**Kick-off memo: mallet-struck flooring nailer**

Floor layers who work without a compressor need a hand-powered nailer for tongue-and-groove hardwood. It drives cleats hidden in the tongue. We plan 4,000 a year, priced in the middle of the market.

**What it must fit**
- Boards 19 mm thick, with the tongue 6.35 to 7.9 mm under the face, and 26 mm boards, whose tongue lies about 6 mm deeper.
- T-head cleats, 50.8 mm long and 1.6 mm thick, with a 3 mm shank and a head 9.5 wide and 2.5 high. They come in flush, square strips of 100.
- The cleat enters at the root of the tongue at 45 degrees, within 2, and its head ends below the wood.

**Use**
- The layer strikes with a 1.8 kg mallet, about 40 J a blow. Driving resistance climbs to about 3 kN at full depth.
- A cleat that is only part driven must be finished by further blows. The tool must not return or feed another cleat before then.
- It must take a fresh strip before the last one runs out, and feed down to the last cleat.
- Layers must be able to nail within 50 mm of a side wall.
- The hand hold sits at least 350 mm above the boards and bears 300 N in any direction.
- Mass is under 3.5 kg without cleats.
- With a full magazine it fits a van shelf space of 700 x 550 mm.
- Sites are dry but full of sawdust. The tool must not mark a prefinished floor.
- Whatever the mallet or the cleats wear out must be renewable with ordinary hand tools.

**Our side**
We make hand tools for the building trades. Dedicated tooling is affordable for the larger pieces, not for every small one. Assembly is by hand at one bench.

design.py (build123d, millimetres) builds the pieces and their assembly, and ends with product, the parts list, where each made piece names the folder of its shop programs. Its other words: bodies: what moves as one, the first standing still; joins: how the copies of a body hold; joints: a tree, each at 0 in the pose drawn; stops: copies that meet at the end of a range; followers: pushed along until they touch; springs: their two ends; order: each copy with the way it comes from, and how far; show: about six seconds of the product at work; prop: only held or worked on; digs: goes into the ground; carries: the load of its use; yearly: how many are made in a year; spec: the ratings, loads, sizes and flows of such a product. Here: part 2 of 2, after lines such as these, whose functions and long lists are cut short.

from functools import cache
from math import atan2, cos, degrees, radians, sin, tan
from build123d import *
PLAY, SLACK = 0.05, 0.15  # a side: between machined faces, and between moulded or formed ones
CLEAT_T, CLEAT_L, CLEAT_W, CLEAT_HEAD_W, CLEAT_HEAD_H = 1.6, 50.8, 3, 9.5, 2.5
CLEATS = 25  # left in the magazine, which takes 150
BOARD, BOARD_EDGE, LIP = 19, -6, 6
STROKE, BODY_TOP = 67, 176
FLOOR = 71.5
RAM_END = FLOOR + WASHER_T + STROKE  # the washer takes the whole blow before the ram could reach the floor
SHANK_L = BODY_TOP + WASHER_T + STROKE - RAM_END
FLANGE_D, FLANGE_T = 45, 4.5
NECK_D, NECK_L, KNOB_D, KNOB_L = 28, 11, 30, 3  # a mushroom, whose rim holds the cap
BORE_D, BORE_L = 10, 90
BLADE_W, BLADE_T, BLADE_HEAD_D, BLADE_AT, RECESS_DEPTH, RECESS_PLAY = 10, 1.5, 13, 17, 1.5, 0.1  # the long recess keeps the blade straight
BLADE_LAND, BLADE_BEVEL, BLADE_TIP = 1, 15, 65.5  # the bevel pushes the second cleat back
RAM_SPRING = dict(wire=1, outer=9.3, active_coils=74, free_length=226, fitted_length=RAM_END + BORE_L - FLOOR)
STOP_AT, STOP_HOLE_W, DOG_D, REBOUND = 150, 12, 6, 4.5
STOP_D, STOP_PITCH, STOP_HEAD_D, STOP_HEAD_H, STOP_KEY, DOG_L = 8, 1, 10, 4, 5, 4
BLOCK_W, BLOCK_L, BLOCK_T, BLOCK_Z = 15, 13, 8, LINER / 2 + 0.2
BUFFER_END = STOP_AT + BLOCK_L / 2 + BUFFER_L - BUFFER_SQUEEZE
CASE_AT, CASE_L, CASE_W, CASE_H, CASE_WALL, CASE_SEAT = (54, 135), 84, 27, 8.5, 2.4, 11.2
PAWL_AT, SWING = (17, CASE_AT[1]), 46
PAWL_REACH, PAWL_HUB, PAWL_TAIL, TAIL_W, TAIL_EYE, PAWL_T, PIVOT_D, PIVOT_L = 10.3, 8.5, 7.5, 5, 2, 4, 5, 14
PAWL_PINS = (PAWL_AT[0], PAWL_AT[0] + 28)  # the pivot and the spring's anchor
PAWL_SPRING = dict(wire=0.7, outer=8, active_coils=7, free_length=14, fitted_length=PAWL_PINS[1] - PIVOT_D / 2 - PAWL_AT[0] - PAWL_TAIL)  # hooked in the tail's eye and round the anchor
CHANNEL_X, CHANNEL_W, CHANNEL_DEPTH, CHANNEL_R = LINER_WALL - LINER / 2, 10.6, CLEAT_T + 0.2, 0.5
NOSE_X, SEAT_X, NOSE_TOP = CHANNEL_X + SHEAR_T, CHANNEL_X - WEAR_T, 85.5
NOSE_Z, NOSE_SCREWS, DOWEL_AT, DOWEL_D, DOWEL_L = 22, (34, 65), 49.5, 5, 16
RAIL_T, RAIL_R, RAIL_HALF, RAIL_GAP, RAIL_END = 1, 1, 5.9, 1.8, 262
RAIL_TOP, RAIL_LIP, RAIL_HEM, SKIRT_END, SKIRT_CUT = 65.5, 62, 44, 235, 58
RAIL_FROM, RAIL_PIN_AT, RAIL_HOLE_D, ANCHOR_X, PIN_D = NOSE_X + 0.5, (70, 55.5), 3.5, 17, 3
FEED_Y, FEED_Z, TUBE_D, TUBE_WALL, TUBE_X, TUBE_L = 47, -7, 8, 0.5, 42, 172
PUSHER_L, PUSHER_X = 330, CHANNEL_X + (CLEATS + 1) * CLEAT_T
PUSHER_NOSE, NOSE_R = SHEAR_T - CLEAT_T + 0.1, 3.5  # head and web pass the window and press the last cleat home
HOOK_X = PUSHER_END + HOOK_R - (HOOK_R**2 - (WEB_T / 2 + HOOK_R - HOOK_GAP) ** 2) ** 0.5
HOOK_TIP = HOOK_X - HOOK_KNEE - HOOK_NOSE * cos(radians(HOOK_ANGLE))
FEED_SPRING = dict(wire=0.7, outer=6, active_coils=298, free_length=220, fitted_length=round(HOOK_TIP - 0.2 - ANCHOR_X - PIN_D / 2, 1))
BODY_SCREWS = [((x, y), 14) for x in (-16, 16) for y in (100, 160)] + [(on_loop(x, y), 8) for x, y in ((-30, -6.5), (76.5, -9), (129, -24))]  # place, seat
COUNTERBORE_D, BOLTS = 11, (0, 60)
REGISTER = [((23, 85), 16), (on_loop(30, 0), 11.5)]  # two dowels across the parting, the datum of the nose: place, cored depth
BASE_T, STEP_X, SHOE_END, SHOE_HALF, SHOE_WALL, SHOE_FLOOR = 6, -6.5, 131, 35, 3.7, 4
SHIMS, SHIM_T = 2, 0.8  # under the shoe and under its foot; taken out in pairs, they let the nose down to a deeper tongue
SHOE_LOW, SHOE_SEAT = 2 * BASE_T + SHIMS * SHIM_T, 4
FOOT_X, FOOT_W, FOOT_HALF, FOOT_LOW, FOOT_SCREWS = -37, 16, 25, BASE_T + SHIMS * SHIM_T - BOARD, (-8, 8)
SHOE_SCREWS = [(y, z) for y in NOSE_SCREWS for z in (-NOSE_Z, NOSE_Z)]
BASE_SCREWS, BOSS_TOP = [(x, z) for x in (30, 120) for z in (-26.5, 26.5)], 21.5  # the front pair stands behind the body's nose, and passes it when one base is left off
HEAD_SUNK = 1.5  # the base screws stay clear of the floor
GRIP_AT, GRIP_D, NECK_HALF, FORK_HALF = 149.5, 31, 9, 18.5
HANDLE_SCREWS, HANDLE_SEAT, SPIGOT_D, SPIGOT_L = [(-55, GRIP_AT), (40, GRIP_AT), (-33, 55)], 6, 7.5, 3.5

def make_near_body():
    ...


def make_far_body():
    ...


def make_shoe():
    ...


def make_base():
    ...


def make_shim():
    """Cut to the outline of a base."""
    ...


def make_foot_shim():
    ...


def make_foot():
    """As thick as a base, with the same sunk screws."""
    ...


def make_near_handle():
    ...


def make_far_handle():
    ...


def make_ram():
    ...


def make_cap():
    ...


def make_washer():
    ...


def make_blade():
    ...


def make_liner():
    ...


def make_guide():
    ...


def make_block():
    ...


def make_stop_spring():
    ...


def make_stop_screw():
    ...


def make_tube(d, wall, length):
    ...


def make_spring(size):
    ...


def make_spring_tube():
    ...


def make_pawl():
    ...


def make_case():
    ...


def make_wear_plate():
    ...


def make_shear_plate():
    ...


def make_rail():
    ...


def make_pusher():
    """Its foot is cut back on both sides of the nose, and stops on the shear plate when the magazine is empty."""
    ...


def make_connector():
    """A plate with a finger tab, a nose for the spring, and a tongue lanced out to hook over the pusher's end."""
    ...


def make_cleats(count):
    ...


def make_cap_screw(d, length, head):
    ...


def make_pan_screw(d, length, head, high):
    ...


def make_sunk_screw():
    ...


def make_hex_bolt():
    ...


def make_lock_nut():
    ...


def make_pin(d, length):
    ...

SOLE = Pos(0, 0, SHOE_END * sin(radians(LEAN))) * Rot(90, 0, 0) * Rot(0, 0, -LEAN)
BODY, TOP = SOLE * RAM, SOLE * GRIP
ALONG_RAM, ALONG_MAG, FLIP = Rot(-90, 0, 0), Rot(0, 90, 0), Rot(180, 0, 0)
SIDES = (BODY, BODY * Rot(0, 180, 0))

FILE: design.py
if __name__ == "__main__":
    base, case, block, stop_spring, nut = make_base(), make_case(), make_block(), make_stop_spring(), make_lock_nut()
    pawl_pin = make_pin(PIVOT_D, PIVOT_L)
    shim, foot_shim = make_shim(), make_foot_shim()
    long_screw, short_screw, shoe_screw, stop_screw = make_cap_screw(5, 25, 8.5), make_cap_screw(5, 16, 8.5), make_cap_screw(6, 20, 10), make_stop_screw()

    handle_bolt, handle_screw, base_screw, dowel = make_pan_screw(5, 45, 9.5, 3.7), make_pan_screw(3.5, 13, 6.6, 2.9), make_sunk_screw(), make_pin(DOWEL_D, DOWEL_L)
    assembly = Compound(children=[
        BODY * make_far_body(),  # Far body-1
        BODY * make_near_body(),  # Near body-1
        *[BODY * Pos(*at, z) * long_screw for at, z in BODY_SCREWS[:4]],  # Housing screw
        *[BODY * Pos(*at, z) * short_screw for at, z in BODY_SCREWS[4:]],  # Loop screw
        TOP * make_near_handle(),  # Near handle-1
        TOP * make_far_handle(),  # Far handle-1
        *[TOP * Pos(*at, -HANDLE_SEAT) * FLIP * handle_screw for at in HANDLE_SCREWS],  # Handle screw
        *[TOP * Pos(x, 0, FORK_HALF) * handle_bolt for x in BOLTS],  # Handle bolt
        *[TOP * Pos(x, 0, -FORK_HALF) * FLIP * nut for x in BOLTS],  # Lock nut
        SOLE * make_shoe(),  # Shoe-1
        *[SOLE * Pos(0, BASE_T) * Rot(turn, 0, 0) * base for turn in (-90, 90)],  # Base
        *[SOLE * Pos(0, SHOE_LOW - k * SHIM_T) * Rot(90, 0, 0) * shim for k in range(SHIMS)],  # Shim
        *[SOLE * Pos(FOOT_X, FOOT_LOW - k * SHIM_T) * Rot(90, 0, 0) * foot_shim for k in range(SHIMS)],  # Foot shim
        SOLE * Pos(FOOT_X, BASE_T - BOARD) * Rot(90, 0, 0) * make_foot(),  # Foot-1
        *[SOLE * Pos(x, HEAD_SUNK, z) * Rot(90, 0, 0) * base_screw for x, z in BASE_SCREWS],  # Base screw
        *[SOLE * Pos(FOOT_X, HEAD_SUNK - BOARD, z) * Rot(90, 0, 0) * base_screw for z in FOOT_SCREWS],  # Base screw
        *[BODY * Pos(SEAT_X - SHOE_SEAT, y, z) * Rot(0, -90, 0) * shoe_screw for y, z in SHOE_SCREWS],  # Shoe screw
        BODY * Pos(NOSE_X, 0) * Rot(0, -90, 0) * make_shear_plate(),  # Shear plate-1
        BODY * Pos(CHANNEL_X, 0) * Rot(0, -90, 0) * make_wear_plate(),  # Wear plate-1
        *[BODY * Pos(SEAT_X + 0.2, DOWEL_AT, z) * ALONG_MAG * dowel for z in (-NOSE_Z, NOSE_Z)],  # Dowel
        *[BODY * Pos(*at, -DOWEL_L / 2) * dowel for at, deep in REGISTER],  # Dowel
        BODY * Pos(0, FLOOR) * ALONG_RAM * make_liner(),  # Liner-1
        BODY * Pos(0, FLOOR) * ALONG_RAM * make_guide(),  # Spring guide-1
        BODY * Pos(0, FLOOR) * ALONG_RAM * make_spring(RAM_SPRING),  # Ram spring-1
        BODY * Pos(0, RAM_END) * ALONG_RAM * make_ram(),  # Ram-1
        BODY * Pos(0, RAM_END + SHANK_L + FLANGE_T) * ALONG_RAM * make_cap(),  # Ram cap-1
        BODY * Pos(0, BODY_TOP) * ALONG_RAM * make_washer(),  # Ram washer-1
        BODY * Pos(CHANNEL_X + PLAY, RAM_END + BLADE_AT) * ALONG_MAG * make_blade(),  # Driver blade-1
        *[side * Pos(0, STOP_AT, BLOCK_Z) * block for side in SIDES],  # Stop block
        *[side * Pos(0, STOP_AT, BLOCK_Z + BLOCK_T) * stop_screw for side in SIDES],  # Stop screw
        *[side * Pos(0, STOP_AT + BLOCK_L / 2, BLOCK_Z) * stop_spring for side in SIDES],  # Stop spring
        *[BODY * Pos(CASE_AT) * turn * case for turn in (Rot(), FLIP)],  # Pawl housing
        BODY * Pos(*PAWL_AT, -PAWL_T / 2) * make_pawl(),  # Pawl-1
        *[BODY * Pos(x, PAWL_AT[1], -PIVOT_L / 2) * pawl_pin for x in PAWL_PINS],  # Pawl pin
        BODY * Pos(PAWL_AT) * Pos(PAWL_TAIL, 0) * ALONG_MAG * make_spring(PAWL_SPRING),  # Pawl spring-1
        BODY * Pos(*CASE_AT, -CASE_SEAT) * FLIP * make_hex_bolt(),  # Pawl bolt-1
        BODY * Pos(*CASE_AT, CASE_SEAT) * nut,  # Lock nut-3
        BODY * Pos(RAIL_FROM, 0) * make_rail(),  # Rail-1
        BODY * Pos(*RAIL_PIN_AT, -RAIL_GAP - 10.05) * make_tube(PIN_D, 0.6, 10),  # Rail pin-1
        BODY * Pos(ANCHOR_X, FEED_Y, -19) * make_tube(PIN_D, 0.6, 16),  # Anchor pin-1
        BODY * Pos(TUBE_X, FEED_Y, FEED_Z) * ALONG_MAG * make_spring_tube(),  # Spring tube-1
        BODY * Pos(ANCHOR_X + PIN_D / 2, FEED_Y, FEED_Z) * ALONG_MAG * make_spring(FEED_SPRING),  # Pusher spring-1
        BODY * Pos(PUSHER_X, 0) * make_pusher(),  # Pusher-1
        BODY * Pos(HOOK_X, FEED_Y) * make_connector(),  # Connector-1

        BODY * Pos(CHANNEL_X, 0) * make_cleats(1),  # Cleat-1
        BODY * Pos(CHANNEL_X + CLEAT_T, 0) * make_cleats(CLEATS),  # Cleat strip-1
    ])


def place(x, y, z=0, frame=BODY):
    return [round(v, 3) for v in (frame * Pos(x, y, z)).position]


def way(x, y, z=0, frame=BODY):
    return [round(v, 6) for v in (frame * Pos(x, y, z)).position - frame.position]


def put(name, source, travel, count=None):
    return {"put": [f"{name}-{k + 1}" for k in range(count)] if count else [name], "from": source, "travel": travel}


def slide(name, moves, at, axis, low, high, on="frame", **more):
    return {"name": name, "type": "slide", "on": on, "moves": moves, "at": at, "axis": axis, "range": [low, high], **more}


def stop(joint, at, *between):
    return {"joint": joint, "at": at, "between": between}


def made(name, material, finish, **more):
    return {name: {"folder": name.lower().replace(" ", "_"), "material": material, "finish": finish, **more}}


def stop_thread(male, low, high):
    return [{"male": male, "d": STOP_D, "pitch": STOP_PITCH, "from": [0, 0, low], "to": [0, 0, high]}]


NEAR, FAR, BACK, FRONT, OUT, IN = way(0, 0, 1), way(0, 0, -1), way(1, 0), way(-1, 0), way(0, 1), way(0, -1)
ABOVE, BELOW = way(0, 1, frame=TOP), way(0, -1, frame=SOLE)
GREY, STOP_Z = "#a9aea8 paint", BLOCK_Z + BLOCK_T / 2
TRAIL, LOCKED, HELD = 41, 34.5, 41.2  # the pawl on a tooth and in a gap; the stroke at that gap
DRAWN, IDLE = RAIL_END - PUSHER_X, BLADE_TIP - RAIL_LIP - CLEAT_HEAD_H  # the pusher at the mouth of the rail; the blade's way to the cleat


def blow(stroke, **more):
    return {"stroke": stroke, "drive": stroke - IDLE, **more}


product = {
    "name": "Manual ratcheting flooring nailer",
    "yearly": 4000,
    "pieces": {
        **made("Far body", "aluminium A380", GREY),
        **made("Near body", "aluminium A380", GREY),
        **made("Shoe", "aluminium A380", GREY),
        **made("Near handle", "PA6-GF30", "#bdbcae plastic"),
        **made("Far handle", "PA6-GF30", "#bdbcae plastic"),
        **made("Base", "HDPE", "#e3d3b4 plastic"),
        **made("Shim", "HDPE", "#e3d3b4 plastic"),
        **made("Foot shim", "HDPE", "#e3d3b4 plastic"),
        **made("Foot", "HDPE", "#e3d3b4 plastic"),
        **made("Shear plate", "tool steel O1", "blackened steel"),
        **made("Wear plate", "tool steel O1", "blackened steel"),
        **made("Driver blade", "tool steel O1", "blackened steel"),
        **made("Ram", "alloy steel 42CrMo4", "#7d7a70 steel"),
        **made("Ram cap", "rubber NBR", "black rubber"),
        **made("Ram washer", "rubber NBR", "black rubber"),
        **made("Liner", "mild steel S235", "blackened steel"),
        **made("Spring guide", "cold-heading steel C10C", "zinc steel"),
        **made("Ram spring", "spring steel", "steel"),
        **made("Stop block", "steel C45", "blackened steel", threads=stop_thread(False, 0, BLOCK_T - STOP_PITCH)),
        **made("Stop screw", "alloy steel 42CrMo4", "blackened steel", threads=stop_thread(True, -BLOCK_T, -STOP_PITCH)),
        **made("Stop spring", "rubber NBR", "black rubber"),
        **made("Pawl housing", "PC", "clear"),
        **made("Pawl", "tool steel O1", "blackened steel"),
        **made("Pawl spring", "spring steel", "steel"),
        **made("Rail", "steel DC01", "blackened steel"),
        **made("Spring tube", "mild steel S235", "zinc steel"),
        **made("Pusher spring", "spring steel", "steel"),
        **made("Pusher", "aluminium 6063-T6", "#8b8e88 anodised aluminium"),
        **made("Connector", "steel DC01", "zinc steel"),
        "Housing screw": {"bought": "ISO4762 M5x25", "finish": "blackened steel"},
        "Loop screw": {"bought": "ISO4762 M5x16", "finish": "blackened steel"},
        "Shoe screw": {"bought": "ISO4762 M6x20", "finish": "blackened steel"},
        "Base screw": {"bought": "ISO10642 M5x20"},
        "Handle screw": {"bought": "TAPPING 3.5x13"},
        "Handle bolt": {"bought": "ISO7045 M5x45"},
        "Pawl bolt": {"bought": "ISO4017 M5x30"},
        "Lock nut": {"bought": "ISO7040 M5"},
        "Dowel": {"bought": "ISO2338 5x16"},
        "Pawl pin": {"bought": "ISO2338 5x14"},
        "Rail pin": {"bought": "spring pin ISO 8752 3x10", "material": "spring steel", "finish": "blackened steel"},
        "Anchor pin": {"bought": "spring pin ISO 8752 3x16", "material": "spring steel", "finish": "blackened steel"},
        "Cleat": {"bought": "flooring cleat, T-head, 16 gauge x 2 in", "material": "steel", "finish": "steel", "prop": True},
        "Cleat strip": {"bought": "strip of flooring cleats, T-head, 16 gauge x 2 in", "material": "steel", "finish": "steel"},
    },
    "bodies": {
        "frame": ["Far body-1"],
        "ram": ["Ram-1", "Ram cap-1", "Driver blade-1"],
        "pawl": ["Pawl-1"],
        "pusher": ["Pusher-1"],
        "connector": ["Connector-1"],
        "strip": ["Cleat strip-1"],
        "near stop": ["Stop block-1", "Stop screw-1"],
        "far stop": ["Stop block-2", "Stop screw-2"],
        "cleat": ["Cleat-1"],
    },
    "joins": [["Ram cap-1", "Ram-1", "press"], ["Dowel-1", "Far body-1", "press"], ["Dowel-2", "Near body-1", "press"],
              ["Dowel-3", "Far body-1", "press"], ["Dowel-4", "Far body-1", "press"], ["Pawl housing-1", "Pawl housing-2", "press"],
              ["Rail pin-1", "Far body-1", "press"], ["Anchor pin-1", "Far body-1", "press"],
              # The washer lies on the body, but is free to slide up the ram
              ["Ram washer-1", "Near body-1", "rests"], ["Ram washer-1", "Far body-1", "rests"]],
    "joints": [
        slide("stroke", "ram", place(0, STOP_AT), IN, 0, STROKE, after={"ratchet": TRAIL, "drive": STROKE}),
        {"name": "ratchet", "type": "hinge", "on": "frame", "moves": "pawl", "at": place(*PAWL_AT), "axis": NEAR, "range": [-SWING, SWING]},
        slide("near rebound", "near stop", place(0, STOP_AT, STOP_Z), OUT, 0, REBOUND),
        slide("far rebound", "far stop", place(0, STOP_AT, -STOP_Z), OUT, 0, REBOUND),
        slide("drive", "cleat", place(CHANNEL_X + CLEAT_T / 2, RAIL_LIP), IN, 0, STROKE, comes_out=True),
        slide("advance", "strip", place(25, RAIL_LIP), BACK, -CLEAT_T, DRAWN, after={"drive": STROKE}, comes_out=True, holds_by=["Cleat strip-1", "Pusher-1"]),
        slide("feed", "pusher", place(150, RAIL_LIP), BACK, NOSE_X - PUSHER_NOSE - PUSHER_X, DRAWN, comes_out=True),
        slide("unhook", "connector", place(HOOK_X, FEED_Y), BACK, 0, 12, on="pusher", comes_out=True),
    ],
    "stops": [stop("stroke", 0, "Ram-1", "Stop screw-1"), stop("stroke", STROKE, "Ram-1", "Ram washer-1"),
              stop("near rebound", 0, "Stop block-1", "Near body-1"), stop("near rebound", REBOUND, "Stop screw-1", "Near body-1"),
              stop("far rebound", 0, "Stop block-2", "Far body-1"), stop("far rebound", REBOUND, "Stop screw-2", "Far body-1"),
              *[stop("ratchet", at, "Pawl-1", "Pawl housing-1") for at in (-SWING, SWING)],
              stop("advance", -CLEAT_T, "Cleat strip-1", "Wear plate-1"), stop("unhook", 0, "Connector-1", "Pusher-1")],
    "followers": [{"joint": "feed", "between": ["Pusher-1", "Cleat strip-1"], "toward": -1}],
    "springs": [
        {"copy": "Ram spring-1", "from": ["frame", place(0, FLOOR)], "to": ["ram", place(0, RAM_END + BORE_L)]},
        {"copy": "Pusher spring-1", "from": ["frame", place(ANCHOR_X + PIN_D / 2, FEED_Y, FEED_Z)], "to": ["connector", place(HOOK_TIP - 0.2, FEED_Y, FEED_Z)]},
        {"copy": "Pawl spring-1", "from": ["frame", place(PAWL_PINS[1] - PIVOT_D / 2, PAWL_AT[1])], "to": ["pawl", place(PAWL_AT[0] + PAWL_TAIL, PAWL_AT[1])]},
        *[{"copy": f"Stop spring-{k}", "from": ["frame", place(0, BUFFER_END, z)], "to": [body, place(0, STOP_AT + BLOCK_L / 2, z)]}
          for k, body, z in ((1, "near stop", STOP_Z), (2, "far stop", -STOP_Z))],
    ],

    "order": [
        {"put": ["Far body-1"]},
        put("Anchor pin-1", NEAR, 25), put("Rail pin-1", NEAR, 20), put("Spring tube-1", NEAR, 20), put("Pusher spring-1", BACK, 340), put("Rail-1", NEAR, 15),
        put("Stop block-2", NEAR, 25), put("Stop spring-2", NEAR, 25), put("Liner-1", NEAR, 25), put("Dowel-3", NEAR, 20), put("Dowel-4", NEAR, 20),
        {"group": "cover", "steps": [{"put": ["Near body-1"]}, put("Stop block-1", FAR, 25), put("Stop spring-1", FAR, 25)]},
        put("@cover", NEAR, 30), put("Housing screw", NEAR, 40, 4), put("Loop screw", NEAR, 30, 3),
        {"group": "pawl", "steps": [{"put": ["Pawl-1"]}, put("Pawl spring-1", BACK, 10)]},
        {"group": "ratchet", "steps": [{"put": ["Pawl housing-2"]}, put("Pawl pin", NEAR, 15, 2), put("@pawl", NEAR, 15), put("Pawl housing-1", NEAR, 15)]},
        put("@ratchet", BACK, 78), put("Pawl bolt-1", FAR, 40), put("Lock nut-3", NEAR, 15),
        put("Dowel", FRONT, 30, 2), put("Shear plate-1", FRONT, 30), put("Wear plate-1", FRONT, 30),
        {"group": "shoe", "steps": [{"put": ["Shoe-1"]}, put("Shim-1", BELOW, 45), put("Shim-2", BELOW, 40), put("Base-1", BELOW, 35), put("Base-2", BELOW, 30),
                                    put("Foot shim-1", BELOW, 35), put("Foot shim-2", BELOW, 30), put("Foot-1", BELOW, 25), put("Base screw", BELOW, 40, 6)]},
        put("@shoe", BELOW, 70), put("Shoe screw", FRONT, 40, 4),
        put("Spring guide-1", OUT, 115), put("Ram spring-1", OUT, 115),
        {"group": "ram", "steps": [{"put": ["Ram-1"]}, put("Ram cap-1", OUT, 20), put("Ram washer-1", IN, 45), put("Driver blade-1", FRONT, 20)]},
        put("@ram", OUT, 190), put("Stop screw-1", NEAR, 25), put("Stop screw-2", FAR, 25),
        put("Cleat-1", BACK, 290), put("Cleat strip-1", BACK, 290), put("Pusher-1", BACK, 250), put("Connector-1", BACK, 25),
        {"group": "handle", "steps": [{"put": ["Near handle-1"]}, put("Far handle-1", FAR, 20), put("Handle screw", FAR, 25, 3)]},
        put("@handle", ABOVE, 40), put("Handle bolt", NEAR, 50, 2), put("Lock nut", FAR, 15, 2),
    ],
    "show": [{"move": move, "seconds": seconds, "steady": True} for move, seconds in (
        (blow(IDLE), 0.4), (blow(18), 0.15), (blow(26, ratchet=TRAIL), 0.1), (blow(HELD), 0.2),  # first blow
        ({"ratchet": LOCKED}, 0.1), ({"stroke": HELD}, 0.9),  # the pawl drops into a gap and holds the ram
        (blow(HELD + 1, ratchet=TRAIL), 0.05), (blow(STROKE), 0.35), ({"ratchet": 0}, 0.4),  # second blow seats the cleat; the pawl centres in the notch
        ({"stroke": 62}, 0.15), ({"stroke": 55, "ratchet": -TRAIL}, 0.2), ({"stroke": 12}, 0.9), ({"stroke": 0, "ratchet": 0}, 0.3),  # it swings over, the ram rises
        ({"advance": -CLEAT_T}, 0.5), ({"unhook": 10}, 0.6), ({"unhook": 0}, 0.5))],
    "digs": ["Cleat-1"],
    "carries": [{"on": ["Near handle-1", "Far handle-1"], "newtons": 300}],
    "spec": {"size": [460, 72, 430], "grams": 2700,
             "loads": [{"on": "Ram-1", "newtons": 3000, "way": IN, "at": place(0, RAM_END + SHANK_L + FLANGE_T + NECK_L + KNOB_L)}]},
}
